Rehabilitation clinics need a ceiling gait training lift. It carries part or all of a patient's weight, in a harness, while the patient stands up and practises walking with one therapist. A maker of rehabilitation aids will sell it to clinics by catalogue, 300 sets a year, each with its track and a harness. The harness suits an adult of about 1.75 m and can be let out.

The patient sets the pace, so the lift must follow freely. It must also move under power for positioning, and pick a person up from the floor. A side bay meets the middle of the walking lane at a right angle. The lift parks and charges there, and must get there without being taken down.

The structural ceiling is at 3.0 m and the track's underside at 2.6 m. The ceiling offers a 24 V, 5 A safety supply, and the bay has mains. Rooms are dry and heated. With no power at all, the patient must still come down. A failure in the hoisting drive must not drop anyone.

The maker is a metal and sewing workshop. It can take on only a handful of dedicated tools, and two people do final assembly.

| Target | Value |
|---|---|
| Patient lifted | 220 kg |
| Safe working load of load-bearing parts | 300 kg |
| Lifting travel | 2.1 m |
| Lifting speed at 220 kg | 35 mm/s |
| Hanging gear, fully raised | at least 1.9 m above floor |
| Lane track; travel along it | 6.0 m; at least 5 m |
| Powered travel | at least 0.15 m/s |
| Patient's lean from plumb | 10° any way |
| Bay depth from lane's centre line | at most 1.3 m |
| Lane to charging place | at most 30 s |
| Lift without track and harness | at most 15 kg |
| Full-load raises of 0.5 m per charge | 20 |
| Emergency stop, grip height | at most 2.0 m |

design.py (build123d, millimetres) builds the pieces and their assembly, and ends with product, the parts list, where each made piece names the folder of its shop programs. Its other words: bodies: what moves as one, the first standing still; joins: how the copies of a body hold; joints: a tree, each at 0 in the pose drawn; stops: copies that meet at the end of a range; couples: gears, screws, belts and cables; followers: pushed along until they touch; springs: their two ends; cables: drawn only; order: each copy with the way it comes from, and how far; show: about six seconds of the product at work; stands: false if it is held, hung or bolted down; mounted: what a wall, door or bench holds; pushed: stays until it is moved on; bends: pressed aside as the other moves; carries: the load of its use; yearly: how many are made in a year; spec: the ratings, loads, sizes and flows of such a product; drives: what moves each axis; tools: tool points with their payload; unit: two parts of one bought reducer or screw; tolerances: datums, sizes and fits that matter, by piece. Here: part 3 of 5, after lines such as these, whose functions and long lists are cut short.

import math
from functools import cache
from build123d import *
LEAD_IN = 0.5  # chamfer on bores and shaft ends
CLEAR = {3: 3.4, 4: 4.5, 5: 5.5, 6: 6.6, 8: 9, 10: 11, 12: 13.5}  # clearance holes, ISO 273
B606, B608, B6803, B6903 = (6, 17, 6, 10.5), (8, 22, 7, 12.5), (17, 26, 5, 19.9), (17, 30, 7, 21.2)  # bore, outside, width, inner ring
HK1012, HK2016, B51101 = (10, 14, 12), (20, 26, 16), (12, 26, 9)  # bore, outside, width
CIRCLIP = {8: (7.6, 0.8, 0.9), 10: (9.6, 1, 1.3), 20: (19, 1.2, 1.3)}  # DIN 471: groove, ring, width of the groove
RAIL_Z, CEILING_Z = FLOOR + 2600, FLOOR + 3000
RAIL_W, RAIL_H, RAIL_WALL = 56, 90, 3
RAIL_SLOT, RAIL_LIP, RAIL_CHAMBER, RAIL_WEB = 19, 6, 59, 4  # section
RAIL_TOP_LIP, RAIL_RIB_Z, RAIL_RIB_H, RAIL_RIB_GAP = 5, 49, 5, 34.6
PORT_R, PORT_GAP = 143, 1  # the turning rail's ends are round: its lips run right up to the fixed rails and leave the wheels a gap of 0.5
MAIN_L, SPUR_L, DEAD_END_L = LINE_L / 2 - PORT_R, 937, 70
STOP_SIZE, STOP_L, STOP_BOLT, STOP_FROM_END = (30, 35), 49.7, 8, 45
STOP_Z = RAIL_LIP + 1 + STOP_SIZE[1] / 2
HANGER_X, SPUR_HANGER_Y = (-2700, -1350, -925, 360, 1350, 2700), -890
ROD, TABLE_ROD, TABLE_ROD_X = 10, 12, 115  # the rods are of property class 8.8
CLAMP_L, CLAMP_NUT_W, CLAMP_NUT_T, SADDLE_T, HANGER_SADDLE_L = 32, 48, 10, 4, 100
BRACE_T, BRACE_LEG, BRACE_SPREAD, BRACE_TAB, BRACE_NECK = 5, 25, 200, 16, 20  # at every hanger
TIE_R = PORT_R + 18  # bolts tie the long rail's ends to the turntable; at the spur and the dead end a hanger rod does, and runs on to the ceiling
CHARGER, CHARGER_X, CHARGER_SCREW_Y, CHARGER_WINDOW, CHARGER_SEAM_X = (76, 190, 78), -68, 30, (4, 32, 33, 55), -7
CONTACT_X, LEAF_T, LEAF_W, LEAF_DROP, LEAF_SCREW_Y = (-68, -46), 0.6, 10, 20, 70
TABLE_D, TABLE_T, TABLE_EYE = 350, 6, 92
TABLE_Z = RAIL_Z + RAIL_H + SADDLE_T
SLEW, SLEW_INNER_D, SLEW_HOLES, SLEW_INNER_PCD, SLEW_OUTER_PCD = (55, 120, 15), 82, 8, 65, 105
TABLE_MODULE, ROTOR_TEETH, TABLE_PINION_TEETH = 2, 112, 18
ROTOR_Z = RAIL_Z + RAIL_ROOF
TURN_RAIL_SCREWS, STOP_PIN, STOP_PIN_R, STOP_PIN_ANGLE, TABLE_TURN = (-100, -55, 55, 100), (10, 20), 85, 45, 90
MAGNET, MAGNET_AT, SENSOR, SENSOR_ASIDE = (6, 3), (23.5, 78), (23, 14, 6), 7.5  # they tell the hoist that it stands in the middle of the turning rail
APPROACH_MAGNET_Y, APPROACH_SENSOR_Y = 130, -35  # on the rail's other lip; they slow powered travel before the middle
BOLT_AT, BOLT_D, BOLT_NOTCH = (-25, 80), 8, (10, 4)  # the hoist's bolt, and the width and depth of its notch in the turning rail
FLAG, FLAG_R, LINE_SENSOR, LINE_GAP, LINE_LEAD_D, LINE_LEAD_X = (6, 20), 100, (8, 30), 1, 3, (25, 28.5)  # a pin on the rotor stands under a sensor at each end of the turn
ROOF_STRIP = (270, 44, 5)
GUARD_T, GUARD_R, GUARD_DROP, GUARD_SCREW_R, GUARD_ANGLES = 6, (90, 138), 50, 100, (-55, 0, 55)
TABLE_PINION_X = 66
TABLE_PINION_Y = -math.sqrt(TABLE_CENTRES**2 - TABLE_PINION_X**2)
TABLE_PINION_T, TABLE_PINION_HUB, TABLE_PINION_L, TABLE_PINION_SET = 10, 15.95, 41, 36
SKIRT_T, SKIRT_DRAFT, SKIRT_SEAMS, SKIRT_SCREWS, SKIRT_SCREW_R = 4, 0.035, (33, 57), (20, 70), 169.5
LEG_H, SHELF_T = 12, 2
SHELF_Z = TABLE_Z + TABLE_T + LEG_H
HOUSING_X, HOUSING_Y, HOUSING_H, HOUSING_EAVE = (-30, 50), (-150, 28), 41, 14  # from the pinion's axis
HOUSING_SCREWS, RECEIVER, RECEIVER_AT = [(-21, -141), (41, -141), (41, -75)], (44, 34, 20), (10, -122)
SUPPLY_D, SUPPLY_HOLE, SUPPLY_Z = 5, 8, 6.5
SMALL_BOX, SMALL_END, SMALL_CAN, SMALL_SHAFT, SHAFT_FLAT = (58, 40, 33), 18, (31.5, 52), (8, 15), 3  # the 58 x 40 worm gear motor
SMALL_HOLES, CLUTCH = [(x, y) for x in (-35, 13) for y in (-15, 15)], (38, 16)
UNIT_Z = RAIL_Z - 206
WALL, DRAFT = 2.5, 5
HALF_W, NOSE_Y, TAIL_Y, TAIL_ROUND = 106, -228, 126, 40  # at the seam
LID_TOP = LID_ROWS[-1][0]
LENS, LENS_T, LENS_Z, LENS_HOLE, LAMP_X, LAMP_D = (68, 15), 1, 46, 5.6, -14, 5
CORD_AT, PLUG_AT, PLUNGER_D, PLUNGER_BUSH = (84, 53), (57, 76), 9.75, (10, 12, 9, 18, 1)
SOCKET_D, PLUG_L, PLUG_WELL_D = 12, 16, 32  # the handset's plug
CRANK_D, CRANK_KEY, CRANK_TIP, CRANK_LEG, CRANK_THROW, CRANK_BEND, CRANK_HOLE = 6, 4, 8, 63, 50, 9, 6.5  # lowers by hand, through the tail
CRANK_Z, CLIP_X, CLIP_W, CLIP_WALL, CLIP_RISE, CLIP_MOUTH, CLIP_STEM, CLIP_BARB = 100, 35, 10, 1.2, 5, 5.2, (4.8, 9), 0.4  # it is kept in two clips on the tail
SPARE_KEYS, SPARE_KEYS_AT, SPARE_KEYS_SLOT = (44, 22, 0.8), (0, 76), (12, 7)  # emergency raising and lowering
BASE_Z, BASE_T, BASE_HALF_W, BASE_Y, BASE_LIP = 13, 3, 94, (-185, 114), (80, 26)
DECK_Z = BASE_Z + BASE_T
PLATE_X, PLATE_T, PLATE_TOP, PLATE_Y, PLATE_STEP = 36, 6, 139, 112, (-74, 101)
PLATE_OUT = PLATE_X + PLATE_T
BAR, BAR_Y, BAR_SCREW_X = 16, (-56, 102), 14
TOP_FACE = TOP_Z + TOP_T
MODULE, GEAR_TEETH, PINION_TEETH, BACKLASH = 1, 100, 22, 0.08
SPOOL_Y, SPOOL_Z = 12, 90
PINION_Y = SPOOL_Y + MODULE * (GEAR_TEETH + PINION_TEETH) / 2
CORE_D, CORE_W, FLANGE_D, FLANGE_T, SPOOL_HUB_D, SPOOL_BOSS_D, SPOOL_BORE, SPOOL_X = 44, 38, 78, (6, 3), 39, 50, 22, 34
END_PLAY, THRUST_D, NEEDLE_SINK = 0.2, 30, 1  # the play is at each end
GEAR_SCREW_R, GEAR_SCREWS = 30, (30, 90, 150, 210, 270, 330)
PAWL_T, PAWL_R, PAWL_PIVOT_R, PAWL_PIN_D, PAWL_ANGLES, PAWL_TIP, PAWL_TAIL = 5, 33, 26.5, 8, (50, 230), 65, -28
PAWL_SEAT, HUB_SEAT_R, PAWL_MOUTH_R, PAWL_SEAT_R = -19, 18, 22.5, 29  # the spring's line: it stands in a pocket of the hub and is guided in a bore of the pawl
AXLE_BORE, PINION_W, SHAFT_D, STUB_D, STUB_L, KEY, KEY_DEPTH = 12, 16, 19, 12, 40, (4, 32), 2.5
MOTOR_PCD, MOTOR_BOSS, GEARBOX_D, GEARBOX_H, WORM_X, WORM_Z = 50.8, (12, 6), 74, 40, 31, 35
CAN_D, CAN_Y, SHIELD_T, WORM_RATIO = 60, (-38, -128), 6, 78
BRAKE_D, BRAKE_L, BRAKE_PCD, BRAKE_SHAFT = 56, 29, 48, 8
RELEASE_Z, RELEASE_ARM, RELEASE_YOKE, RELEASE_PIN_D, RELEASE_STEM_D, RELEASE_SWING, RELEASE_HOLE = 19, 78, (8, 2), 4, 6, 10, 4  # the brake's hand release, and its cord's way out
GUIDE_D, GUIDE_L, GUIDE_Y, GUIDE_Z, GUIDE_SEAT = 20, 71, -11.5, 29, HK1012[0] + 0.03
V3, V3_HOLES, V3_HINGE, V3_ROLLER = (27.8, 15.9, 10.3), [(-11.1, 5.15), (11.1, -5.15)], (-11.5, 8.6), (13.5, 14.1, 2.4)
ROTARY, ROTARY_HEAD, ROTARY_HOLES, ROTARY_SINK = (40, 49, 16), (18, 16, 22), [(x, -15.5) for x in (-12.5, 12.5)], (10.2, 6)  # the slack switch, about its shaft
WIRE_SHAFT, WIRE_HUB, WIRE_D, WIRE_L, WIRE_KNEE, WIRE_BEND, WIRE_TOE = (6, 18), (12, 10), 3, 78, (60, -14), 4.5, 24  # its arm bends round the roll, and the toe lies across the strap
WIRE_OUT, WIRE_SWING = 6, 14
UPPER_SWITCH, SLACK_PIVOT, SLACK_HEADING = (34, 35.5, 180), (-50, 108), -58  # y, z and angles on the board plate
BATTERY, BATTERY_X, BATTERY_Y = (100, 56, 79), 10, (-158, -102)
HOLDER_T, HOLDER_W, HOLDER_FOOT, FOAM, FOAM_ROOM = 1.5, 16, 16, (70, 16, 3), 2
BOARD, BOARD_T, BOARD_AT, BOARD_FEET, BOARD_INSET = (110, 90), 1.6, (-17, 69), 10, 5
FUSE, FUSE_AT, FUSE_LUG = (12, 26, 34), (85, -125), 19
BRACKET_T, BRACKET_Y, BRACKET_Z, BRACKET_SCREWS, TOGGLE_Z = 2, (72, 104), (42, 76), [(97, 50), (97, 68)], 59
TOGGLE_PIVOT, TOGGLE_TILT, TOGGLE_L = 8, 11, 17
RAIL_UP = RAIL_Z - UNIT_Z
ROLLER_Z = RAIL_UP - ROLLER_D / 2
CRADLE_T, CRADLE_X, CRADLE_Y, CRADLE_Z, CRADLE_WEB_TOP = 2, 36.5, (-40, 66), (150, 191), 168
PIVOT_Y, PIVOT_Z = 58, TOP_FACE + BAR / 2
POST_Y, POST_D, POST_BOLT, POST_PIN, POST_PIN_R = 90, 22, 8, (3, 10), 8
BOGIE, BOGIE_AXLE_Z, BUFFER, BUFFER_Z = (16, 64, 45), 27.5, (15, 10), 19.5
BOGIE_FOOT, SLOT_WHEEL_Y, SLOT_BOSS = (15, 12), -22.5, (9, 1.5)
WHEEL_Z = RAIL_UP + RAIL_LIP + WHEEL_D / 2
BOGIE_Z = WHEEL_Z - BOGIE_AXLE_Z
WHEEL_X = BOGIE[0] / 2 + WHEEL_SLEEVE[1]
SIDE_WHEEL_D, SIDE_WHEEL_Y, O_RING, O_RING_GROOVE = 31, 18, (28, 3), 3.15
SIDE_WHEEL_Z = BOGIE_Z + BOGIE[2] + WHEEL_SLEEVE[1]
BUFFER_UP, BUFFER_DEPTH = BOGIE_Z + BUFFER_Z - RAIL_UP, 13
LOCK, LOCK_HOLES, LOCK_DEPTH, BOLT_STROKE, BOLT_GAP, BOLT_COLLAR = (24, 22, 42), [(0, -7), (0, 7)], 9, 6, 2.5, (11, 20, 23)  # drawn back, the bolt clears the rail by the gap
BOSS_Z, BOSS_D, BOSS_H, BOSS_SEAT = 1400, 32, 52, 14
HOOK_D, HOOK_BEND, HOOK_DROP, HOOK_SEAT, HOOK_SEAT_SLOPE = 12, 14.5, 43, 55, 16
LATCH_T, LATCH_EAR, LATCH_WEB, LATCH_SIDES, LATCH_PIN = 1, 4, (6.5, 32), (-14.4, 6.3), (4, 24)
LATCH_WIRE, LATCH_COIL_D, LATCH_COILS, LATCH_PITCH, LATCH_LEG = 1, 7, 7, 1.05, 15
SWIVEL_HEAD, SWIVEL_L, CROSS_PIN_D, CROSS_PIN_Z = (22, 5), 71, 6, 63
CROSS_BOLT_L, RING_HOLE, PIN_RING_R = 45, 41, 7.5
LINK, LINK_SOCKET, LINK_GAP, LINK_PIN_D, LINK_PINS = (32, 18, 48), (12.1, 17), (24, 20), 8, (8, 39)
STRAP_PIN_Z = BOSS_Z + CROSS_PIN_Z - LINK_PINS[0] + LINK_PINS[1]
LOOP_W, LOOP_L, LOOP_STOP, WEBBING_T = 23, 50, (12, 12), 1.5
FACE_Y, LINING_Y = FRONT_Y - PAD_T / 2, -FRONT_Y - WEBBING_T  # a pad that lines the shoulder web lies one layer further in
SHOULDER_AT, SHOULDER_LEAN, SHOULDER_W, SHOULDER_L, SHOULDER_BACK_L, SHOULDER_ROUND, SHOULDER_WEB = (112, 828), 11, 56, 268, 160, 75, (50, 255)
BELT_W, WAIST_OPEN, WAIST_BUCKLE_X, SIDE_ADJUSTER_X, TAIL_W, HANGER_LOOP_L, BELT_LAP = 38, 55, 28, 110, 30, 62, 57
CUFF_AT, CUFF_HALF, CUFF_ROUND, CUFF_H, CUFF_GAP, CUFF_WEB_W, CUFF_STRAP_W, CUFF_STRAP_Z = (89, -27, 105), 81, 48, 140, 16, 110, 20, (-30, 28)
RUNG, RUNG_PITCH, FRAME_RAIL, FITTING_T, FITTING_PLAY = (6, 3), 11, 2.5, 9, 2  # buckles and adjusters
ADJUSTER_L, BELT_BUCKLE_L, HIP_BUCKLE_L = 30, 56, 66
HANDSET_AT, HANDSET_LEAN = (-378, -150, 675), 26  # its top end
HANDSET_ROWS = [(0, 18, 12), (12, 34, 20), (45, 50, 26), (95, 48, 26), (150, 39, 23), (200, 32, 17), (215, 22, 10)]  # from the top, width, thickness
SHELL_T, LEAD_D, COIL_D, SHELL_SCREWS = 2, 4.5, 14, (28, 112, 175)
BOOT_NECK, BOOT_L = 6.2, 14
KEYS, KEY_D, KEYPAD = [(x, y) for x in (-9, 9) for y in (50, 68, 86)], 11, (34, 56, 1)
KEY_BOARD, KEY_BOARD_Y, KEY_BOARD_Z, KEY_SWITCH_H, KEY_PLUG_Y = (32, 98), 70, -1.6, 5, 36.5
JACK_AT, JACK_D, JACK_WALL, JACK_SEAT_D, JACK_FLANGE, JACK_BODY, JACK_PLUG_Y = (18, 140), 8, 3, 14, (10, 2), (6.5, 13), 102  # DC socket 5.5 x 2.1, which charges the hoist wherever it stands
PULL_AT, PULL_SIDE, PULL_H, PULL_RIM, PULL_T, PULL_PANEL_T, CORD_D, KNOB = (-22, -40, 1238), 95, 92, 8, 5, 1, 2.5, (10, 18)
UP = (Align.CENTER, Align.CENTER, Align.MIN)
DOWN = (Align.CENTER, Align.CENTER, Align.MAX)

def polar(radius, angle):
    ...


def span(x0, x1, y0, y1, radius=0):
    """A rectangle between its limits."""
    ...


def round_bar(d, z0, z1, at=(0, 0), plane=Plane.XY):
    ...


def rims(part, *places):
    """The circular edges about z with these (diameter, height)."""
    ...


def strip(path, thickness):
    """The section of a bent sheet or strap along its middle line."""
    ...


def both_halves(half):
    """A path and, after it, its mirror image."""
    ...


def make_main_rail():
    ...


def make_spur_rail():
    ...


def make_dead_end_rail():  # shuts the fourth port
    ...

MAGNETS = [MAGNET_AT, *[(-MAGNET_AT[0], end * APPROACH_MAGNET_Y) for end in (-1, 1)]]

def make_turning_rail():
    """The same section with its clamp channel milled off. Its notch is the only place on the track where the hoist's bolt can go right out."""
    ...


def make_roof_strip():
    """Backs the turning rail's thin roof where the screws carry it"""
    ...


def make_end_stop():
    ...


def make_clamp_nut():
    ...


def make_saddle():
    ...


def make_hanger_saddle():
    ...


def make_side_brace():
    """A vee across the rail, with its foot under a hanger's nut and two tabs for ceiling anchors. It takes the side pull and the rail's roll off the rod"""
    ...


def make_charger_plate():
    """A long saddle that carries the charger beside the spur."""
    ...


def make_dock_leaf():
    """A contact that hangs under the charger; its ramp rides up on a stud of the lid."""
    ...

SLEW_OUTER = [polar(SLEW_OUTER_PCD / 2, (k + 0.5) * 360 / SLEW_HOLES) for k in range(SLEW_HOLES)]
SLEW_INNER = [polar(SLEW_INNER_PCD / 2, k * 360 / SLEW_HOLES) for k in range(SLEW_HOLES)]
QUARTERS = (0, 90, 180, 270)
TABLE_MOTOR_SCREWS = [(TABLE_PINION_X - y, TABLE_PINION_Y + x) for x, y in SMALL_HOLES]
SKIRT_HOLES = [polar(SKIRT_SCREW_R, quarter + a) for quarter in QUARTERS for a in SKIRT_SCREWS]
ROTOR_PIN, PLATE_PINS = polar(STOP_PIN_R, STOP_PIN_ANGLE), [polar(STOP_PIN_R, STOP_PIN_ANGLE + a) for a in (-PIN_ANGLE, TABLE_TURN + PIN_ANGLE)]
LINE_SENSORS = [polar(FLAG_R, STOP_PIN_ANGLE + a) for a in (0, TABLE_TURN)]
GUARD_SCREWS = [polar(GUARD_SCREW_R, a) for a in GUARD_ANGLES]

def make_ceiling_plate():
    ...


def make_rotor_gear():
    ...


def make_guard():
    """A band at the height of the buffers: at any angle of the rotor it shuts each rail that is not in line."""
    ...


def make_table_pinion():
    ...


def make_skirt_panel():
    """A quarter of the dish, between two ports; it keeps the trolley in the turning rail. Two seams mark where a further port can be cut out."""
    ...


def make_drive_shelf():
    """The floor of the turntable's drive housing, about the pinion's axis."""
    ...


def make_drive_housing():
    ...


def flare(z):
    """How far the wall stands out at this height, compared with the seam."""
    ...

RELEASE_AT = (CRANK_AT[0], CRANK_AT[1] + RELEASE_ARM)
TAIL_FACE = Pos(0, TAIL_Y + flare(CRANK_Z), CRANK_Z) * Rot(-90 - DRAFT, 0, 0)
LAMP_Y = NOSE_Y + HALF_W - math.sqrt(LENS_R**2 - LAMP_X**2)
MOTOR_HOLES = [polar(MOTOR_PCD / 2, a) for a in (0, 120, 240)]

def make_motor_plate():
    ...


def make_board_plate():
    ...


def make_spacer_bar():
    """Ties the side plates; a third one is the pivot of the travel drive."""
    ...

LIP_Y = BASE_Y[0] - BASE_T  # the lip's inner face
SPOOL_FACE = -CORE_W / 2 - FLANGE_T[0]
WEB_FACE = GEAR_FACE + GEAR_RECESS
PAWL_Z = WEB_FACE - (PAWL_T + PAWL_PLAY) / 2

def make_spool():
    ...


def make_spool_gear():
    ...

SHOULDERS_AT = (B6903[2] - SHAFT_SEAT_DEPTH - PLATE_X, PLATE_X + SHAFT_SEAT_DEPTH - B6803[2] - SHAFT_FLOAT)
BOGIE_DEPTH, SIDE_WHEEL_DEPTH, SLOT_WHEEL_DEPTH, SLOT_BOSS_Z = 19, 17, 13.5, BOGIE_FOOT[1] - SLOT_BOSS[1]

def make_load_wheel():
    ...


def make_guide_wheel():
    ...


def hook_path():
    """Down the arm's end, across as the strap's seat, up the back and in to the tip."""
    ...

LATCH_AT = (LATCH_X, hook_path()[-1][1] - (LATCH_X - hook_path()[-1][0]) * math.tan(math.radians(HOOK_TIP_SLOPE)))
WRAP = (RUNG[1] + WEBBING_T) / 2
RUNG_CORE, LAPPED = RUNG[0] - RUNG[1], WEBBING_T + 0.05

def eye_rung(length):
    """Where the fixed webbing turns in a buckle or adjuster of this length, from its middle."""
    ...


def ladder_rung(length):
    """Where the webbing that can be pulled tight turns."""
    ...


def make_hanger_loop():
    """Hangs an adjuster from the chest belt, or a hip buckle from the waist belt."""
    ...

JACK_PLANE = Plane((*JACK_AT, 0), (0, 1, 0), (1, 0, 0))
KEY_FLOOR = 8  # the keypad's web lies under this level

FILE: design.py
def make_keypad():
    """Six keys on one web: lift, travel and turntable, each both ways."""
    top = HANDSET_ROWS[2][2] / 2 + 2
    with BuildPart() as keypad:
        with BuildSketch(Plane.XY.offset(KEY_FLOOR)):
            with Locations((0, KEYS[1][1])):
                RectangleRounded(KEYPAD[0], KEYPAD[1], 4)
        extrude(amount=-KEYPAD[2])
        with Locations(*[(0, KEYS[1][1] + end * (KEYPAD[1] / 2 - 2), KEY_FLOOR) for end in (-1, 1)]):
            Box(KEYPAD[0] - 10, 3, KEY_FLOOR, align=DOWN)  # it stands on the key board
        with Locations(*[(*key, KEY_FLOOR) for key in KEYS]):
            Cylinder(2, KEY_FLOOR - KEY_SWITCH_H - 0.25, align=DOWN)
            Cone(KEY_D / 2, KEY_D / 2 - 0.3, top - KEY_FLOOR, align=UP)
        fillet(keypad.edges().group_by(Axis.Z)[-1], 1.5)
    return keypad.part


def make_key_board():
    with BuildPart() as board:
        with BuildSketch():
            RectangleRounded(*KEY_BOARD, 3)
            with Locations(*[(0, y - KEY_BOARD_Y) for y in SHELL_SCREWS[:2]]):
                Circle(1.6, mode=Mode.SUBTRACT)
        extrude(amount=BOARD_T)
    return board.part


PULL_WINDOW = [(0, -2.2 * PULL_RIM), *both_halves([(2 * PULL_RIM - PULL_SIDE / 2 - 4, PULL_RIM - PULL_H)])]


def make_emergency_pull():
    """The emergency cord's red triangle, apex at the origin."""
    with BuildPart() as pull:
        with BuildSketch(Plane.XZ) as frame:
            Polygon((0, 4), (-PULL_SIDE / 2 - 3, -PULL_H), (PULL_SIDE / 2 + 3, -PULL_H), align=None)
            Polygon(*PULL_WINDOW, align=None, mode=Mode.SUBTRACT)
            fillet(frame.vertices(), 3)
            with Locations((0, -11)):
                Circle(2, mode=Mode.SUBTRACT)
        extrude(amount=PULL_T / 2, both=True)
    return pull.part


def make_pull_panel():
    """Shuts the triangle from behind."""
    with BuildPart() as panel:
        with BuildSketch(Plane.XZ):
            Polygon(*PULL_WINDOW, align=None)
            offset(amount=PULL_RIM / 2 - 1)
        extrude(amount=PULL_PANEL_T)
    return panel.part


# ---------------------------------------------------------------- Bought parts
HEADS = {"ISO4762": {3: (5.5, 3), 4: (7, 4), 5: (8.5, 5), 6: (10, 6), 8: (13, 8)},
         "ISO7380": {3: (5.7, 1.65), 4: (7.6, 2.2), 5: (9.5, 2.75), 6: (10.5, 3.3), 8: (14, 4.4), 10: (17.5, 5.5)},
         "DIN7984": {8: (13, 5)}, "ISO7045": {3: (5.6, 2.4)}, "TAPPING": {2.9: (5.5, 2.4)}}
NUTS = {3: (5.5, 2.4), 5: (8, 4.7), 6: (10, 5.2), 8: (13, 6.8), 10: (16, 8.4), 12: (18, 10.8)}


@cache
def make_screw(standard, d, length):
    with BuildPart() as screw:
        Cylinder(d / 2, length, align=DOWN)
        chamfer(rims(screw, (d, -length)), min(0.12 * d, 0.6))
        if standard == "ISO10642":
            height = 0
            Cone(d / 2, 1.12 * d, 0.62 * d, align=DOWN)
        else:
            head, height = HEADS[standard][d]
            Cylinder(head / 2, height, align=UP)
            fillet(rims(screw, (head, height)), 0.1 * d if standard in ("ISO4762", "DIN7984") else 0.8 * height)
        with BuildSketch(Plane.XY.offset(height)):
            RegularPolygon(0.33 * d, 6, major_radius=False)
        extrude(amount=-0.4 * d, mode=Mode.SUBTRACT)
    return screw.part


@cache
def make_shoulder_screw(d, length, thread, thread_l, head, head_h):
    """The shoulder stands on z = 0."""
    with BuildPart() as screw:
        Cylinder(thread / 2, thread_l, align=DOWN)
        Cylinder(d / 2, length, align=UP)
        add(round_bar(head, length, length + head_h))
        with BuildSketch(Plane.XY.offset(length + head_h)):
            RegularPolygon(d / 4, 6, major_radius=False)
        extrude(amount=-0.6 * head_h, mode=Mode.SUBTRACT)
    return screw.part


@cache
def make_nut(d, flats=None, height=None):
    with BuildPart() as nut:
        with BuildSketch():
            RegularPolygon((flats or NUTS[d][0]) / 2, 6, major_radius=False)
            Circle(d / 2, mode=Mode.SUBTRACT)
        extrude(amount=height or NUTS[d][1])
    return nut.part


@cache
def make_ring(bore, outside, height):
    """A sleeve or washer."""
    with BuildPart() as ring:
        Cylinder(outside / 2, height, align=UP)
        Hole(bore / 2)
    return ring.part


@cache
def make_pin(d, length):
    with BuildPart() as pin:
        Cylinder(d / 2, length, align=UP)
        chamfer(pin.edges().filter_by(GeomType.CIRCLE), min(0.1 * d, 0.6))
    return pin.part


@cache
def make_stud(d, length, socket=False):
    """A threaded rod or a set screw, its top face on z = 0."""
    with BuildPart() as stud:
        Cylinder(d / 2, length, align=DOWN)
        chamfer(rims(stud, (d, -length)), min(0.12 * d, 0.6))
        if socket:
            with BuildSketch():
                RegularPolygon(d / 4, 6, major_radius=False)
            extrude(amount=-0.39 * length, mode=Mode.SUBTRACT)
    return stud.part


def make_lock_nut():
    with BuildPart() as nut:
        add(make_nut(STOP_BOLT))
        with Locations((0, 0, NUTS[STOP_BOLT][1])):
            Cone(6.1, 5.2, 2.4, align=UP)
        Hole(STOP_BOLT / 2)
    return nut.part


@cache
def make_race(bore, outside, height, broken):
    """A bearing's ring, with both edges of one diameter broken."""
    with BuildPart() as race:
        add(make_ring(bore, outside, height))
        chamfer(rims(race, (broken, 0), (broken, height)), 0.3)
    return race.part


def make_inner_ring(size):
    return make_race(size[0], size[3], size[2], size[0])


def make_outer_ring(size):
    return make_race(size[3] + 0.6, size[1], size[2], size[1])


@cache
def make_flanged(bore, outside, length, flange, flange_t):
    """A flanged bush or a clinch nut: the flange stands on z = 0, the shank goes down."""
    with BuildPart() as bush:
        Cylinder(flange / 2, flange_t, align=UP)
        Cylinder(outside / 2, length, align=DOWN)
        Hole(bore / 2)
    return bush.part


@cache
def make_circlip(d):
    groove, thick, _ = CIRCLIP[d]
    with BuildPart() as clip:
        with BuildSketch():
            Circle(groove / 2 + 1 + 0.07 * d)
            with Locations((0, -groove / 2 - 1.4)):
                RectangleRounded(0.3 * d + 4, 3.4, 1)
            Circle(groove / 2, mode=Mode.SUBTRACT)
            Rectangle(0.1 * d + 0.4, 2 * d, align=(Align.CENTER, Align.MAX), mode=Mode.SUBTRACT)
        extrude(amount=thick)
    return clip.part


def make_o_ring():
    with BuildPart() as ring:
        Torus(sum(O_RING) / 2, O_RING[1] / 2)
    return ring.part


def make_buffer():
    with BuildPart() as buffer:
        Cone(BUFFER[0] / 2, BUFFER[0] / 2 - 1.5, BUFFER[1], align=UP)
        Cylinder(2, 10, align=DOWN)
    return buffer.part


def make_slew_outer():
    with BuildPart() as ring:
        add(make_ring(SLEW_INNER_D + 1, *SLEW[1:]))
        with Locations(*[Location((*p, 0), (180, 0, 0)) for p in SLEW_OUTER]):
            CounterBoreHole(CLEAR[5] / 2, 4.75, 5.4)
    return ring.part


def make_slew_inner():
    with BuildPart() as ring:
        add(make_ring(SLEW[0], SLEW_INNER_D + 0.8, SLEW[2]))
        with Locations(*SLEW_INNER):
            Hole(5 / 2)
    return ring.part


@cache
def make_small_motor():
    """The mounting face is z = 0, the shaft points up, the can lies toward -x."""
    length, width, height = SMALL_BOX
    back = SMALL_END - length
    with BuildPart() as motor:
        extrude(span(back, SMALL_END, -width / 2, width / 2, 3), -height)
        Cylinder(6.5, 1, align=UP)
        add(round_bar(SMALL_CAN[0], back - SMALL_CAN[1], back, (0, -height / 2), Plane.YZ))
        add(round_bar(12.6, back - SMALL_CAN[1] - 2.4, back, (0, -height / 2), Plane.YZ))
        with Locations(*[(back - SMALL_CAN[1] - 4, y, -height / 2) for y in (-10.4, 10.4)]):
            Box(8, 0.5, 2.8)
        Hole(SMALL_SHAFT[0] / 2 + 0.05)
        with Locations(*SMALL_HOLES):
            Cylinder(2, 6, align=DOWN, mode=Mode.SUBTRACT)
    return motor.part


def make_travel_motor():
    """Its clutch, behind the gearbox, joins the shaft to the worm wheel only while it is fed."""
    with BuildPart() as motor:
        add(make_small_motor())
        add(round_bar(CLUTCH[0], -SMALL_BOX[2] - CLUTCH[1], -SMALL_BOX[2] - 0.5))
        add(round_bar(CLUTCH[0] - 4, -SMALL_BOX[2] - 1, -SMALL_BOX[2]) - round_bar(SMALL_SHAFT[0] + 0.1, -SMALL_BOX[2] - 1, 0))
        fillet(rims(motor, (CLUTCH[0], -SMALL_BOX[2] - CLUTCH[1])), 3)
    return motor.part


@cache
def make_small_shaft():
    d, out = SMALL_SHAFT
    with BuildPart() as shaft:
        add(round_bar(d, -SMALL_BOX[2], out))
        chamfer(shaft.edges().filter_by(GeomType.CIRCLE), 0.4)
        with Locations((SHAFT_FLAT + d / 2, 0, out)):
            Box(d, d, 24, mode=Mode.SUBTRACT)
    return shaft.part


WORM_PLANE = Plane((0, -WORM_Z, -WORM_X), (0, 1, 0), (1, 0, 0))  # the armature's axis, z toward the gearbox
BRAKE_HOLES = [polar(BRAKE_PCD / 2, a) for a in (0, 120, 240)]
SHIELD, WORM_END = CAN_Y[1] - SHIELD_T, 30


def make_lift_motor():
    """The mounting face is z = 0, the gearbox lies below it, the can toward -x."""
    with BuildPart() as case:
        add(round_bar(GEARBOX_D, -MOTOR_BOSS[1] - GEARBOX_H, -MOTOR_BOSS[1]))
        add(round_bar(GEARBOX_D - 10, -MOTOR_BOSS[1] - GEARBOX_H - 3, -MOTOR_BOSS[1]))
        for at in MOTOR_HOLES:
            add(round_bar(MOTOR_BOSS[0], -MOTOR_BOSS[1], 0, at))
        add(round_bar(26, CAN_Y[0], WORM_END, plane=WORM_PLANE))
        add(round_bar(CAN_D, CAN_Y[1], CAN_Y[0], plane=WORM_PLANE))
        add(round_bar(BRAKE_D, SHIELD, CAN_Y[1], plane=WORM_PLANE))
        add(round_bar(60, -WORM_X - 9, -WORM_X + 9), mode=Mode.SUBTRACT)
        add(round_bar(20.1, -WORM_X - 13, 0), mode=Mode.SUBTRACT)
        for d, z0, z1 in ((BRAKE_SHAFT + 0.1, SHIELD, WORM_END), (16, -20, 20), (43, CAN_Y[1] + 12, CAN_Y[0] - 12)):
            add(round_bar(d, z0, z1, plane=WORM_PLANE), mode=Mode.SUBTRACT)
        for at in MOTOR_HOLES:
            add(round_bar(6, -13, 0, at), mode=Mode.SUBTRACT)
        for at in BRAKE_HOLES:
            add(round_bar(3, SHIELD, SHIELD + 8, at, WORM_PLANE), mode=Mode.SUBTRACT)
    return case.part


def make_worm_wheel():
    with BuildPart() as wheel:
        add(round_bar(56, -WORM_X - 8, -WORM_X + 8))
        add(round_bar(20, -WORM_X - 12.8, -2))
        Hole(STUB_D / 2)
        Box(STUB_D / 2 + 1.8, KEY[0], 4 * WORM_X, align=(Align.MIN, Align.CENTER, Align.CENTER), mode=Mode.SUBTRACT)
    return wheel.part


def make_armature():
    """With no power, one hand pulls the brake's cord and the other winds the patient down with the crank in the worm's end; the worm holds the load meanwhile."""
    with BuildPart() as armature:
        add(round_bar(BRAKE_SHAFT, SHIELD - 12, WORM_END))
        add(round_bar(13.6, -18, 18))
        add(round_bar(42, CAN_Y[1] + 14, CAN_Y[0] - 14))
        with Locations((BRAKE_SHAFT / 2, 0, SHIELD - 6)):
            Box(1.8, 2, 10)  # key
        with BuildSketch(Plane.XY.offset(WORM_END)):
            RegularPolygon(CRANK_KEY / 2, 6, major_radius=False)
        extrude(amount=-1.5 * CRANK_KEY, mode=Mode.SUBTRACT)
    return armature.part


def make_brake():
    with BuildPart() as brake:
        add(round_bar(BRAKE_D, 5, BRAKE_L))
        for x, y in BRAKE_HOLES:
            add(round_bar(5.5, 0, 5, (x, -y)))
        Hole(7.5)
        with Locations(*BRAKE_HOLES):
            Hole(1.6)
        with Locations(*[Location((0, side * BRAKE_D / 2, RELEASE_Z), (90, 0, 0)) for side in (-1, 1)]):
            Cylinder(RELEASE_PIN_D / 2 + 0.05, 2 * RELEASE_PIN_D, mode=Mode.SUBTRACT)
    return brake.part


def make_brake_lever():
    """The brake's hand release, a yoke on two pins along y. The brake's own springs take it back."""
    width, t = RELEASE_YOKE
    side, crown = (BRAKE_D + t) / 2 + 0.2, (BRAKE_D + width) / 2
    with BuildPart() as lever:
        extrude(strip([(-width / 2, -side), (crown, -side, BRAKE_D / 2), (crown, side, BRAKE_D / 2), (-width / 2, side)], t), width / 2, both=True)
        for start in (-side, side - RELEASE_PIN_D):
            add(round_bar(RELEASE_PIN_D, start, start + RELEASE_PIN_D, plane=Plane.XZ))
        add(round_bar(RELEASE_STEM_D, crown, RELEASE_ARM + width / 2, plane=Plane.YZ))
        with Locations((RELEASE_ARM, 0)):
            Hole(CORD_D / 2 + 0.25)
    return lever.part


def make_brake_disc():
    with BuildPart() as disc:
        Cylinder(20, 5, align=UP)
        Cylinder(7, 10, align=UP)
        Hole(BRAKE_SHAFT / 2)
        Box(BRAKE_SHAFT / 2 + 1, 2, 30, align=(Align.MIN, Align.CENTER, Align.CENTER), mode=Mode.SUBTRACT)
    return disc.part


def make_key():
    with BuildPart() as key:
        with BuildSketch(Plane.YZ):
            SlotOverall(KEY[1], KEY[0], rotation=90)
        extrude(amount=KEY[0])
    return key.part


BATTERY_TABS = [(BATTERY[0] / 2 + 6, 19, z) for z in (12, BATTERY[2] - 12)]


def make_battery():
    with BuildPart() as battery:
        Box(*BATTERY, align=UP)
        fillet(battery.edges().filter_by(Axis.X), 2)
        with Locations(*[(x - 3, y, z) for x, y, z in BATTERY_TABS]):
            Box(6, 0.8, 4.8)
    return battery.part


def make_fuse_holder():
    with BuildPart() as holder:
        add(make_case(FUSE, 1.5))
        extrude(span(-4.5, 4.5, 0, FUSE_LUG + 4.5, 3), 2)
        with Locations((0, FUSE_LUG)):
            Hole(CLEAR[3] / 2)
    return holder.part

@cache
def make_microswitch():
    with BuildPart() as switch:
        with BuildSketch():
            RectangleRounded(*V3[:2], 2.5)
            with Locations(V3_HINGE):
                Rectangle(3.6, 3.6)
            with Locations(*V3_HOLES):
                Circle(1.55, mode=Mode.SUBTRACT)
        extrude(amount=V3[2])
        with Locations((*V3_HINGE, V3[2] / 2)):
            Box(5, 5, 4.4, align=(Align.CENTER, Align.MIN, Align.CENTER), mode=Mode.SUBTRACT)
            Box(5, 1.2, 4.4, mode=Mode.SUBTRACT)
        with Locations(*[(-V3[0] / 2 - 4, y, V3[2] / 2) for y in (-3, 3)]):
            Box(8, 0.5, 4.8)
        with Locations(V3_HINGE):
            Cylinder(0.4, V3[2], align=UP)
    return switch.part


@cache
def make_switch_lever():
    x, y, radius = V3_ROLLER
    with BuildPart() as lever:
        with BuildSketch(Plane.XY.offset(V3[2] / 2)):
            add(strip([(V3_HINGE[0], V3_HINGE[1] + 0.3), (x, y - radius + 0.3)], 0.4))
            with Locations(V3_HINGE):
                Circle(0.6)
                Circle(0.42, mode=Mode.SUBTRACT)
            with Locations((x, y)):
                Circle(radius)
        extrude(amount=2.1, both=True)
    return lever.part


@cache
def make_wire_switch():
    """The mounting face is z = 0, the shaft points down, the lead leaves toward -y."""
    (width, length, thick), neck = ROTARY, ROTARY_HEAD[1] / 2
    with BuildPart() as switch:
        extrude(span(-width / 2, width / 2, -neck - length, -neck, 2), -thick)
        Box(*ROTARY_HEAD, align=DOWN)
        add(round_bar(WIRE_SHAFT[0] + 0.1, -ROTARY_HEAD[2], WIRE_SHAFT[1] - WIRE_OUT - ROTARY_HEAD[2]), mode=Mode.SUBTRACT)
        with Locations(*[Location((*at, -thick), (180, 0, 0)) for at in ROTARY_HOLES]):
            CounterBoreHole(CLEAR[5] / 2, ROTARY_SINK[0] / 2, ROTARY_SINK[1])
    return switch.part


@cache
def make_switch_wire():
    """The slack switch's shaft about z, with the toe of its wire on x. The switch's spring presses the toe on the strap. The bar's weight holds it back, and the contact shut;
    a slack strap is pushed aside, and the contact opens. The wire is clamped on the shaft so that the contact shuts at 4.5 degrees of its swing, and opens by 7.5."""
    knee, tip = Vector(WIRE_KNEE), Vector(WIRE_L, 0)
    with BuildPart() as arm:
        with BuildLine() as path:
            FilletPolyline((0, 0, 0), knee, tip, tip - Vector(0, 0, WIRE_TOE), radius=WIRE_BEND)
        with BuildSketch(Plane((0, 0, 0), z_dir=knee)):
            Circle(WIRE_D / 2)
        sweep(path=path.wire())
        Cylinder(WIRE_HUB[0] / 2, WIRE_HUB[1])
        Cylinder(WIRE_SHAFT[0] / 2, WIRE_SHAFT[1], align=UP)
    return arm.part


def make_spare_keys():
    """Its back is z = 0."""
    with BuildPart() as keys:
        with BuildSketch():
            RectangleRounded(*SPARE_KEYS[:2], 4)
        extrude(amount=-SPARE_KEYS[2])
        with GridLocations(SPARE_KEYS[0] / 2, 0, 2, 1):
            Cylinder(6.5, SPARE_KEYS[2] + 0.4, align=DOWN)
    return keys.part


def make_toggle():
    with BuildPart() as toggle:
        Box(29, 19, 20, align=DOWN)
        Cylinder(6, 12, align=UP)
        with Locations(*[(x, y, -24) for x in (-9.5, 0, 9.5) for y in (-5.25, 5.25)]):
            Box(0.8, 6.3, 8)
        with Locations((0, 0, TOGGLE_PIVOT)):
            Sphere(3.05, mode=Mode.SUBTRACT)
            Cone(2.2, 4.2, 4, align=UP, mode=Mode.SUBTRACT)
    return toggle.part


def make_toggle_lever():
    with BuildPart() as lever:
        Sphere(3)
        Cone(1.6, 2.4, TOGGLE_L, align=UP)
    return lever.part


def make_socket():
    """The panel's face is z = 0; the plug comes from +z."""
    with BuildPart() as socket:
        Cylinder(SOCKET_D / 2 + 1.5, 2, align=UP)
        Cylinder(SOCKET_D / 2, 12, align=DOWN)
        add(round_bar(SOCKET_D - 3, -7, 2), mode=Mode.SUBTRACT)
    return socket.part


def make_plug():
    with BuildPart() as plug:
        add(round_bar(SOCKET_D - 3, -6.5, 2))
        add(round_bar(SOCKET_D, 2, PLUG_L))
        chamfer(rims(plug, (SOCKET_D, PLUG_L)), 2)
        chamfer(rims(plug, (SOCKET_D - 3, -6.5)), LEAD_IN)
    return plug.part


def make_jack():
    with BuildPart() as jack:
        Cylinder(JACK_FLANGE[0] / 2, JACK_FLANGE[1], align=UP)
        Cylinder(JACK_D / 2, JACK_D, align=DOWN)
        Cylinder(JACK_BODY[0] / 2, JACK_BODY[1], align=DOWN)
        add(round_bar(5.6, -7, JACK_FLANGE[1]) - round_bar(2, -7, 1), mode=Mode.SUBTRACT)
    return jack.part


def make_lock():
    """One coil shoots the bolt and the other draws it; a magnet keeps it at either end, and a switch closes when it is right out."""
    with BuildPart() as lock:
        with BuildSketch():
            RectangleRounded(*LOCK[:2], 2)
        extrude(amount=LOCK[2])
        add(round_bar(BOLT_D + 0.1, LOCK_DEPTH + 1, LOCK[2]), mode=Mode.SUBTRACT)
        add(round_bar(BOLT_COLLAR[0] + 0.4, BOLT_COLLAR[1], BOLT_COLLAR[2] + BOLT_STROKE), mode=Mode.SUBTRACT)
        with Locations(*LOCK_HOLES):
            Cylinder(4 / 2, LOCK_DEPTH, align=UP, mode=Mode.SUBTRACT)  # M4
    return lock.part


def make_lock_bolt():
    tip = RAIL_UP - BOLT_GAP - TOP_FACE
    with BuildPart() as bolt:
        add(round_bar(BOLT_D, LOCK_DEPTH + 2, tip))
        add(round_bar(*BOLT_COLLAR))
        chamfer(rims(bolt, (BOLT_D, tip)), LEAD_IN)
    return bolt.part


def make_clip():
    """It stands on z = 0, with the rod along x; its arrowhead springs open behind the cover's wall."""
    web, wing, tip = CLIP_WALL / 2, CLIP_STEM[0] / 2 + CLIP_BARB, -CLIP_STEM[1]
    with BuildPart() as clip:
        with BuildSketch(Plane.YZ):
            add(span(-CRANK_D / 2, CRANK_D / 2, 0, CLIP_RISE))
            with Locations((0, CLIP_RISE)):
                Circle(CRANK_D / 2 + CLIP_WALL)
                Circle(CRANK_D / 2, mode=Mode.SUBTRACT)
                Rectangle(CLIP_MOUTH, CRANK_D, align=(Align.CENTER, Align.MIN), mode=Mode.SUBTRACT)
                Polygon((0, 0), *both_halves([(CLIP_MOUTH, CLIP_MOUTH - 1)]), align=None, mode=Mode.SUBTRACT)  # lead-in
        extrude(amount=CLIP_W / 2, both=True)
        Cylinder(CLIP_STEM[0] / 2 - 0.1, WALL - LEAD_IN, align=DOWN)
        with BuildSketch(Plane.XZ):
            Polygon(*both_halves([(web, tip), (wing, -WALL), (wing - web, -WALL), (web, tip + 3 * web), (web, 0)]), align=None)
        extrude(amount=CLIP_WALL, both=True)
    return clip.part


def make_lamp():
    with BuildPart() as lamp:
        Cylinder(2.5, 8.6, align=UP)
        fillet(rims(lamp, (5, 8.6)), 2.4)
        Cylinder(2.9, 1, align=UP)
        Box(3, 0.5, 4, align=DOWN)
    return lamp.part


def make_standoff():
    with BuildPart() as standoff:
        with BuildSketch():
            RegularPolygon(2.75, 6, major_radius=False)
        extrude(amount=BOARD_FEET)
        Cylinder(1.5, 6, align=DOWN)
        add(round_bar(3, BOARD_FEET - 7, BOARD_FEET), mode=Mode.SUBTRACT)
    return standoff.part


def make_foam():
    """As sold; it is squeezed by a third."""
    with BuildPart() as foam:
        Box(*FOAM, align=UP)
    return foam.part


def make_case(size, radius):
    """A closed unit that stands on z = 0."""
    with BuildPart() as case:
        Box(*size, align=UP)
        fillet(case.edges(), radius)
    return case.part


CHARGER_HOLES = [(0, side * CHARGER_SCREW_Y) for side in (-1, 1)]
CHARGER_POLES = [(x - CHARGER_X, LEAF_SCREW_Y) for x in CONTACT_X]


def make_charger():
    with BuildPart() as charger:
        add(make_case(CHARGER, 4))
        extrude(Plane.XZ.offset(CHARGER[1] / 2) * span(*CHARGER_WINDOW, 2), -2, mode=Mode.SUBTRACT)
        with Locations((CHARGER_SEAM_X, 0)):
            Box(1.5, CHARGER[1], 3, mode=Mode.SUBTRACT)  # seam of the contacts' cover
        for at in CHARGER_HOLES:
            add(round_bar(4, CHARGER[2] - 9, CHARGER[2], at), mode=Mode.SUBTRACT)
        for at in CHARGER_POLES:
            add(round_bar(3, 0, 8, at), mode=Mode.SUBTRACT)
    return charger.part


def make_cross_bolt():
    with BuildPart() as bolt:
        add(make_screw("ISO7380", CROSS_PIN_D, CROSS_BOLT_L))
        add(round_bar(2, -CROSS_PIN_D, CROSS_PIN_D, (0, -RING_HOLE), Plane.XZ), mode=Mode.SUBTRACT)
    return bolt.part


def make_pin_ring():
    with BuildPart() as ring:
        Torus(PIN_RING_R, 0.4)
    return ring.part


def fitting(strap, length, rungs, height):
    """Two rails with rungs at (x, z); the webbing runs along x, its underside on z = 0."""
    inside = strap / 2 + FITTING_PLAY
    with BuildPart() as frame:
        with BuildSketch(Plane.XZ.offset(-inside)):
            add(span(-length / 2, length / 2, 0.5, height, 1.5))
        extrude(amount=-FRAME_RAIL)
        mirror(about=Plane.XZ)
        with BuildSketch(Plane.XZ):
            with Locations(*rungs):
                SlotOverall(*RUNG)
        extrude(amount=inside + 1, both=True)
    return frame.part


RUNG_Z = WEBBING_T + RUNG[1] / 2


def ladder_lock(strap, length):
    """A rung for the sewn eye, one for the strap, and a last one that lies on the strap's tail."""
    rungs = [(eye_rung(length) - RUNG_CORE / 2, RUNG_Z), (ladder_rung(length) + RUNG_CORE / 2, RUNG_Z), ((length - RUNG[0]) / 2 - 0.5, RUNG_Z + 2 * WRAP)]
    return fitting(strap, length + 1, rungs, FITTING_T)


@cache
def make_buckle(strap, length):
    """Closed; a side-release catch lies between the eye's rung and the ladder lock."""
    start, end, half = eye_rung(length) + 2 * WRAP, ladder_rung(length) - 2 * WRAP, strap / 2 + FITTING_PLAY + FRAME_RAIL
    with BuildPart() as buckle:
        add(ladder_lock(strap, length))
        extrude(Plane.XY.offset(0.5) * span(start, end, -half, half), FITTING_T - 0.5)
        with Locations(*[((start + end) / 2 - 2, side * (half + 4)) for side in (-1, 1)]):
            Hole(8)
        with Locations((end - 3, 0, FITTING_T)):
            Box(0.8, 2 * half, 2, mode=Mode.SUBTRACT)
    return buckle.part


def make_adjuster():
    return ladder_lock(TAIL_W, ADJUSTER_L)


def make_boot():
    """The strain relief of the handset's lead; its groove begins at z = 0."""
    with BuildPart() as boot:
        Cone(LEAD_D / 2 + 0.7, BOOT_NECK / 2 + 1.2, BOOT_L, align=DOWN)
        Cylinder(BOOT_NECK / 2, SHELL_T, align=UP)
        add(round_bar(BOOT_NECK + 1.6, SHELL_T, 2 * SHELL_T))
        Hole(LEAD_D / 2)
    return boot.part


def make_knob():
    with BuildPart() as knob:
        Cone(KNOB[0] / 2, KNOB[0] / 3, KNOB[1], align=DOWN)
        Hole(CORD_D / 2 + 0.25)
    return knob.part


# ---------------------------------------------------------------- Places
def across(x, y, z, way=1):
    """A place in the motor unit with its z along x."""
    return Location(Plane((x, y, UNIT_Z + z), (0, 1, 0), (way, 0, 0)))


def unit(x, y, z):
    return Pos(x, y, UNIT_Z + z)


def hanging(x, z, lean, lift):
    """A strap that hangs in front of the pads, `lift` off their face."""
    return Pos(x, FACE_Y - lift - WEBBING_T / 2, z) * Rot(0, 90 - lean, 0)


def worn(place):
    """A buckle or adjuster on the strap that lies at `place`."""
    return place * Pos(0, WEBBING_T / 2, 0) * Rot(90, 0, 0)


FLIP, SIDES, HALVES = Rot(180, 0, 0), (-1, 1), (Rot(0, 0, 180), Rot(0, 0, 0))
UNIT, TABLE, ROTOR = unit(0, 0, 0), Pos(0, 0, TABLE_Z), Pos(0, 0, ROTOR_Z)
ROOF, GUARDS = ROTOR * Pos(0, 0, -RAIL_WEB - ROOF_STRIP[2]), [ROTOR * half * Pos(0, 0, -GUARD_DROP - GUARD_T) for half in HALVES]
PORTS = [Pos(0, 0, RAIL_Z) * Rot(0, 0, a) for a in (180, 0, -90, 90)]
STOPS = [port * Pos(PORT_R + length - STOP_FROM_END, 0, STOP_Z) * Rot(90, 0, 0) for port, length in zip(PORTS, (MAIN_L, MAIN_L, SPUR_L, DEAD_END_L))]
TIES = [port * Pos(TIE_R, 0, RAIL_H) for port in PORTS]
SPUR_HANGER = Pos(0, SPUR_HANGER_Y, RAIL_Z + RAIL_H)
HANGERS = [*[Pos(x, 0, RAIL_Z + RAIL_H) for x in HANGER_X], SPUR_HANGER * Rot(0, 0, 90)]
BRACED = range(len(HANGERS))  # the rods that tie the turntable have none
BRACES = [HANGERS[k] * Pos(0, 0, SADDLE_T) for k in BRACED]
LINE_FACES = [ROTOR * Pos(*at, FLAG[1] + LINE_GAP) for at in LINE_SENSORS]
STOP_PINS = [ROTOR * Pos(*ROTOR_PIN), *[TABLE * Pos(*at, TABLE_T - STOP_PIN[1]) for at in PLATE_PINS]]
CLAMP_DROP = RAIL_TOP_LIP + CLAMP_NUT_T
ROD_L, TABLE_ROD_L = CEILING_Z - RAIL_Z - RAIL_H + CLAMP_DROP, CEILING_Z - TABLE_Z + 14
DOCK = SPUR_HANGER * Pos(CHARGER_X, 0, -CHARGER[2])
MESH = math.degrees(math.atan2(TABLE_PINION_Y, TABLE_PINION_X))
TABLE_RATIO, LIFT_RATIO = ROTOR_TEETH / TABLE_PINION_TEETH, GEAR_TEETH / PINION_TEETH
MESH_TURN = MESH + (MESH % (360 / ROTOR_TEETH) - 180 / ROTOR_TEETH) * TABLE_RATIO + 2 * 360 / TABLE_PINION_TEETH
TABLE_PINION = Pos(TABLE_PINION_X, TABLE_PINION_Y, ROTOR_Z + 1) * Rot(0, 0, MESH_TURN)
SHELF = Pos(TABLE_PINION_X, TABLE_PINION_Y, SHELF_Z)
ON_SHELF = SHELF * Pos(0, 0, SHELF_T)

SPOOL, PINION, GUIDE = across(0, SPOOL_Y, SPOOL_Z), across(0, PINION_Y, SPOOL_Z), across(0, GUIDE_Y, GUIDE_Z)
GEAR_TURN = Rot(0, 0, 180 / PINION_TEETH)  # a gap of the pinion faces a tooth of the gear
MOTOR = PINION * Pos(0, 0, -PLATE_OUT)
WORM = MOTOR * WORM_PLANE.location
BRAKE = WORM * Pos(0, 0, SHIELD) * FLIP
RELEASE = BRAKE * Pos(0, 0, RELEASE_Z)
RELEASE_OUT = unit(RELEASE_AT[0], TAIL_Y + flare(RELEASE_AT[1]), RELEASE_AT[1])
RELEASE_KNOB = RELEASE_OUT * Pos(0, KNOB[0], -KNOB[1])
CRANK = UNIT * TAIL_FACE * Plane((-CRANK_LEG, -CRANK_THROW / 2, CLIP_RISE), (0, 1, 0), (-1, 0, 0)).location
SPOOL_BEARINGS = [SPOOL * Pos(0, 0, z) for z in (SPOOL_FACE + NEEDLE_SINK, SPOOL_X - NEEDLE_SINK - HK2016[2])]
PINION_BEARING, SHAFT_BEARING = PINION * Pos(0, 0, SHOULDERS_AT[0] - B6903[2]), PINION * Pos(0, 0, SHOULDERS_AT[1])
NEEDLES = [GUIDE * Pos(0, 0, z) for z in (NEEDLE_SINK - GUIDE_L / 2, GUIDE_L / 2 - NEEDLE_SINK - HK1012[2])]
PAWLS = [SPOOL * Rot(0, 0, a) * Pos(0, 0, PAWL_Z) for a in PAWL_ANGLES]
PAWL_SPRINGS = [place * Rot(0, 0, PAWL_SEAT) * Pos(HUB_SEAT_R, 0, 0) * Rot(0, 90, 0) for place in PAWLS]
SWITCHES = [across(PLATE_X - V3[2], *UPPER_SWITCH[:2]) * Rot(0, 0, UPPER_SWITCH[2]), across(PLATE_X, *SLACK_PIVOT)]
WIRE = SWITCHES[1] * Pos(0, 0, -ROTARY_HEAD[2] - WIRE_OUT) * Rot(0, 0, SLACK_HEADING)
CARD = across(PLATE_OUT + BOARD_FEET, *BOARD_AT)
TOGGLE = Location(Plane((CORD_AT[0], BRACKET_Y[0] + BRACKET_T, UNIT_Z + TOGGLE_Z), (0, 0, 1), (0, -1, 0)))
TOGGLE_LEVER = TOGGLE * Pos(0, 0, TOGGLE_PIVOT) * Rot(0, TOGGLE_TILT, 0)  # up: running
PLUNGER = unit(*CORD_AT, 0)
SOCKET = unit(*PLUG_AT, BASE_Z) * FLIP
CENTRE_SENSOR = unit(MAGNET_AT[0] + SENSOR_ASIDE, MAGNET_AT[1], LID_TOP - WALL) * FLIP
APPROACH_SENSOR = unit(-MAGNET_AT[0] - SENSOR_ASIDE, APPROACH_SENSOR_Y, LID_TOP - WALL) * FLIP
TROLLEY_LOCK = unit(*BOLT_AT, TOP_FACE)
BATTERIES = [unit(BATTERY_X, y, DECK_Z) for y in BATTERY_Y]
FOAMS = [*[place * Pos(0, 0, BATTERY[2] + FOAM_ROOM) * FLIP for place in BATTERIES], unit(0, LIP_Y, BASE_Z + BASE_LIP[1] - FOAM[1] / 2 - 1) * Rot(-90, 0, 0)]
FUSE_HOLDER = unit(*FUSE_AT, DECK_Z)
LAMP = unit(LAMP_X, LAMP_Y + WALL + 1.6, LENS_Z) * Rot(90, 0, 0)
ROLLER = across(0, 0, ROLLER_Z) * Rot(0, 0, 90)
TRAVEL_SHAFT = ROLLER * Pos(0, 0, CRADLE_X + CRADLE_T) * FLIP
TRAVEL_MOTOR = TRAVEL_SHAFT * Rot(0, 0, -90)
POSTS, BOGIES = [[half * unit(0, POST_Y, z) for half in HALVES] for z in (TOP_FACE, BOGIE_Z)]
SLOT_WHEELS = [place * Pos(0, SLOT_WHEEL_Y, SLOT_BOSS_Z) * FLIP for place in BOGIES]
LOAD_WHEELS = [across(side * WHEEL_X, end * POST_Y, WHEEL_Z, side) for end in SIDES for side in SIDES]
SIDE_WHEELS = [unit(0, end * POST_Y + side * SIDE_WHEEL_Y, SIDE_WHEEL_Z) for end in SIDES for side in SIDES]

BOSS = Pos(0, 0, BOSS_Z)
CROSS_PIN = BOSS * Pos(-LINK[0] / 2, 0, CROSS_PIN_Z) * Rot(0, -90, 0)
PIN_RING = CROSS_PIN * Pos(0, 0, -RING_HOLE)
STRAP_PIN = [Pos(0, 0, STRAP_PIN_Z) * Rot(0, 90 * side, 0) for side in SIDES]
LATCHES = [BOSS * half * Plane.XZ.location * Pos(*LATCH_AT) for half in HALVES]
LATCH_SPRINGS = [place * Pos(0, 0, LATCH_SIDES[0] + LATCH_WIRE) for place in LATCHES]
SEAT = Vector(hook_path()[1][:2]) + Vector(*polar(HOOK_SEAT / 2 - 5.2, -HOOK_SEAT_SLOPE))
SLINGS = [half * Pos(SEAT.X, 0, BOSS_Z + SEAT.Y) * Rot(0, HOOK_SEAT_SLOPE, 0) * Plane.YZ.location for half in HALVES]
SHOULDERS = [Pos(side * SHOULDER_AT[0], 0, SHOULDER_AT[1]) * Rot(0, side * SHOULDER_LEAN, 0) * Plane.YZ.location for side in SIDES]
CUFFS = [Pos(side * CUFF_AT[0], *CUFF_AT[1:]) * half for side, half in zip(SIDES, HALVES)]
CUFF_STRAPS = [place * Pos(0, 0, z) * turn for place, turn in zip(CUFFS, (Rot(0, 0, 0), FLIP)) for z in CUFF_STRAP_Z]
ADJUSTER_AT, HIP_BUCKLE_AT = (68, 575, 7), (104, 355, -2)  # x, z, lean


def pair(strap, lift):
    x, z, lean = strap
    return [hanging(side * x, z, side * lean, lift) for side in SIDES]


ADJUSTERS = [half * place for half in HALVES[::-1] for place in pair(ADJUSTER_AT, WEBBING_T)]
HIP_BUCKLES = pair(HIP_BUCKLE_AT, 2 * WEBBING_T)
HANGER_LOOPS = [place * Pos(eye_rung(length), 0) for places, length in ((ADJUSTERS, ADJUSTER_L), (HIP_BUCKLES, HIP_BUCKLE_L)) for place in places]
RIB_STRAPS, LEG_STRAPS = [[place * Pos(ladder_rung(length), 0) for place in places] for places, length in ((ADJUSTERS, ADJUSTER_L), (HIP_BUCKLES, HIP_BUCKLE_L))]
HANDSET = Pos(*HANDSET_AT) * Rot(0, HANDSET_LEAN, 0) * Location(Plane((0, 0, 0), (0, 1, 0), (-1, 0, 0)))
JACK = HANDSET * JACK_PLANE.location
KNOB_AT = (PULL_AT[0], PULL_AT[1] - 8, PULL_AT[2] - PULL_H - 10)

if __name__ == "__main__":
    main_rail, end_stop, clamp_nut, saddle, skirt, guard = make_main_rail(), make_end_stop(), make_clamp_nut(), make_saddle(), make_skirt_panel(), make_guard()
    spacer_bar, battery, load_wheel, side_wheel, hanger_loop = make_spacer_bar(), make_battery(), make_load_wheel(), make_guide_wheel(), make_hanger_loop()
    assembly = Compound(children=[
        TABLE * make_ceiling_plate(),  # Ceiling plate-1
        *[Pos(s * TABLE_ROD_X, 0, CEILING_Z) * make_stud(TABLE_ROD, TABLE_ROD_L) for s in SIDES],  # Table rod
        *[TABLE * Pos(s * TABLE_ROD_X, 0, z) * make_nut(TABLE_ROD) for z in (TABLE_T, -NUTS[TABLE_ROD][1]) for s in SIDES],  # Table nut
        *[port * Pos(PORT_R, 0, 0) * main_rail for port in PORTS[:2]],  # Main rail
        PORTS[2] * Pos(PORT_R, 0, 0) * make_spur_rail(),  # Spur rail-1
        PORTS[3] * Pos(PORT_R, 0, 0) * make_dead_end_rail(),  # Dead end rail-1
        *[place * Pos(0, 0, -CLAMP_DROP) * clamp_nut for place in TIES + HANGERS],  # Clamp nut
        *[place * saddle for place in TIES],  # Saddle
        *[place * make_hanger_saddle() for place in HANGERS[:-1]],  # Hanger saddle
        *[place * make_side_brace() for place in BRACES],  # Side brace
        *[place * Pos(0, 0, SADDLE_T + TABLE_T) * make_screw("ISO7380", ROD, 25) for place in TIES[:2]],  # Tie bolt
        *[place * Pos(0, 0, ROD_L - CLAMP_DROP) * make_stud(ROD, ROD_L) for place in HANGERS + TIES[2:]],  # Hanger rod
        *[place * Pos(0, 0, SADDLE_T + BRACE_T * (k in BRACED) + TABLE_T * (k >= len(HANGERS))) * make_nut(ROD) for k, place in enumerate(HANGERS + TIES[2:])],  # Hanger nut
        *[place * end_stop for place in STOPS],  # End stop
        *[place * Pos(0, 0, RAIL_W / 2) * make_screw("ISO4762", STOP_BOLT, 70) for place in STOPS],  # Stop bolt
        *[place * FLIP * Pos(0, 0, RAIL_W / 2) * make_lock_nut() for place in STOPS],  # Stop nut
        *[place * Pos(-STOP_SIZE[0] / 2, BUFFER_UP - STOP_Z, 0) * Rot(0, -90, 0) * make_buffer() for place in STOPS],  # Stop buffer
        SPUR_HANGER * make_charger_plate(),  # Charger plate-1
        DOCK * make_charger(),  # Charger-1
        *[DOCK * Pos(*at, CHARGER[2] + SADDLE_T) * make_screw("ISO7380", 4, 12) for at in CHARGER_HOLES],  # Charger screw
        *[DOCK * Pos(*at) * make_dock_leaf() for at in CHARGER_POLES],  # Dock leaf
        *[DOCK * Pos(*at, -LEAF_T) * FLIP * make_screw("ISO7045", 3, 6) for at in CHARGER_POLES],  # Leaf screw
        TABLE * Pos(0, 0, -SLEW[2]) * make_slew_outer(),  # Table bearing outer ring-1
        TABLE * Pos(0, 0, -SLEW[2]) * make_slew_inner(),  # Table bearing inner ring-1
        *[TABLE * Pos(*at, 5.4 - SLEW[2]) * FLIP * make_screw("ISO4762", 5, 16) for at in SLEW_OUTER],  # Table bearing screw
        ROTOR * make_rotor_gear(),  # Rotor gear-1
        *[ROTOR * Pos(*at) * FLIP * make_screw("ISO10642", 5, 20) for at in SLEW_INNER if abs(at[0]) > 1],  # Rotor screw
        PORTS[3] * make_turning_rail(),  # Turning rail-1
        Pos(*MAGNET_AT, RAIL_Z) * make_pin(*MAGNET),  # Centre magnet-1
        *[Pos(*at, RAIL_Z) * make_pin(*MAGNET) for at in MAGNETS[1:]],  # Approach magnet
        ROTOR * Pos(*LINE_SENSORS[0]) * make_pin(*FLAG),  # Flag pin-1
        *[place * make_pin(*LINE_SENSOR) for place in LINE_FACES],  # Line sensor
        *[TABLE * Pos(*at, TABLE_T) * make_nut(LINE_SENSOR[0], height=4) for at in LINE_SENSORS],  # Sensor nut
        *[place * make_pin(*STOP_PIN) for place in STOP_PINS],  # Stop pin
        ROOF * Rot(0, 0, 90) * make_roof_strip(),  # Roof strip-1
        *[ROOF * Pos(0, y) * FLIP * make_screw("ISO10642", 5, 16) for y in TURN_RAIL_SCREWS],  # Rail screw
        *[ROOF * Pos(*at) * FLIP * make_screw("ISO10642", 5, 30) for at in SLEW_INNER if abs(at[0]) < 1],  # Long rail screw
        *[place * guard for place in GUARDS],  # Guard
        *[place * Pos(*at, GUARD_T) * make_ring(6.3, 12, GUARD_DROP) for place in GUARDS for at in GUARD_SCREWS],  # Guard sleeve
        *[place * Pos(*at) * FLIP * make_screw("ISO4762", 6, 65) for place in GUARDS for at in GUARD_SCREWS],  # Guard screw
        TABLE * Pos(TABLE_PINION_X, TABLE_PINION_Y, TABLE_T) * make_flanged(16.03, 18, TABLE_T, 24, 1),  # Pinion bush-1
        TABLE_PINION * make_table_pinion(),  # Table pinion-1
        TABLE_PINION * Pos(SHAFT_FLAT + 5, 0, TABLE_PINION_SET) * Rot(0, 90, 0) * make_stud(4, 5, True),  # Pinion set screw-1
        *[TABLE * Pos(*at, TABLE_T) * make_ring(4.3, 8, LEG_H) for at in TABLE_MOTOR_SCREWS],  # Shelf leg
        SHELF * make_drive_shelf(),  # Drive shelf-1
        ON_SHELF * Rot(0, 0, 90) * FLIP * make_small_motor(),  # Table motor-1
        ON_SHELF * Rot(0, 0, MESH_TURN) * FLIP * make_small_shaft(),  # Table motor shaft-1
        *[TABLE * Pos(*at) * FLIP * make_screw("ISO10642", 4, 25) for at in TABLE_MOTOR_SCREWS],  # Table motor screw
        ON_SHELF * Pos(*RECEIVER_AT) * make_case(RECEIVER, 1),  # Table receiver-1
        ON_SHELF * make_drive_housing(),  # Drive housing-1

        ON_SHELF * Pos(HOUSING_X[1], RECEIVER_AT[1], SUPPLY_Z) * Rot(0, 90, 0) * make_flanged(SUPPLY_D, SUPPLY_HOLE, 5, 10, 2),  # Supply bush-1
        *[SHELF * Pos(*at) * FLIP * make_screw("TAPPING", 2.9, 9.5) for at in HOUSING_SCREWS],  # Housing screw
        *[TABLE * Rot(0, 0, quarter) * skirt for quarter in QUARTERS],  # Skirt panel
        *[TABLE * Pos(*at, -SKIRT_T) * FLIP * make_screw("ISO4762", 4, 10) for at in SKIRT_HOLES],  # Skirt screw
        across(PLATE_X, 0, 0) * make_board_plate(),  # Board plate-1
        across(-PLATE_OUT, 0, 0) * make_motor_plate(),  # Motor plate-1
        *[unit(0, y, z) * spacer_bar for y, z in [*[(y, DECK_Z + BAR / 2) for y in BAR_Y], (PIVOT_Y, PIVOT_Z)]],  # Spacer bar
        *[across(s * PLATE_OUT, y, DECK_Z + BAR / 2, s) * make_screw("ISO7380", 5, 16) for s in SIDES for y in BAR_Y],  # Spacer screw
        SPOOL * make_spool(),  # Spool-1
        SPOOL * make_spool_gear(),  # Spool gear-1
        *[SPOOL * Pos(*polar(GEAR_SCREW_R, a), WEB_FACE) * FLIP * make_screw("ISO10642", 4, 8) for a in GEAR_SCREWS],  # Gear screw
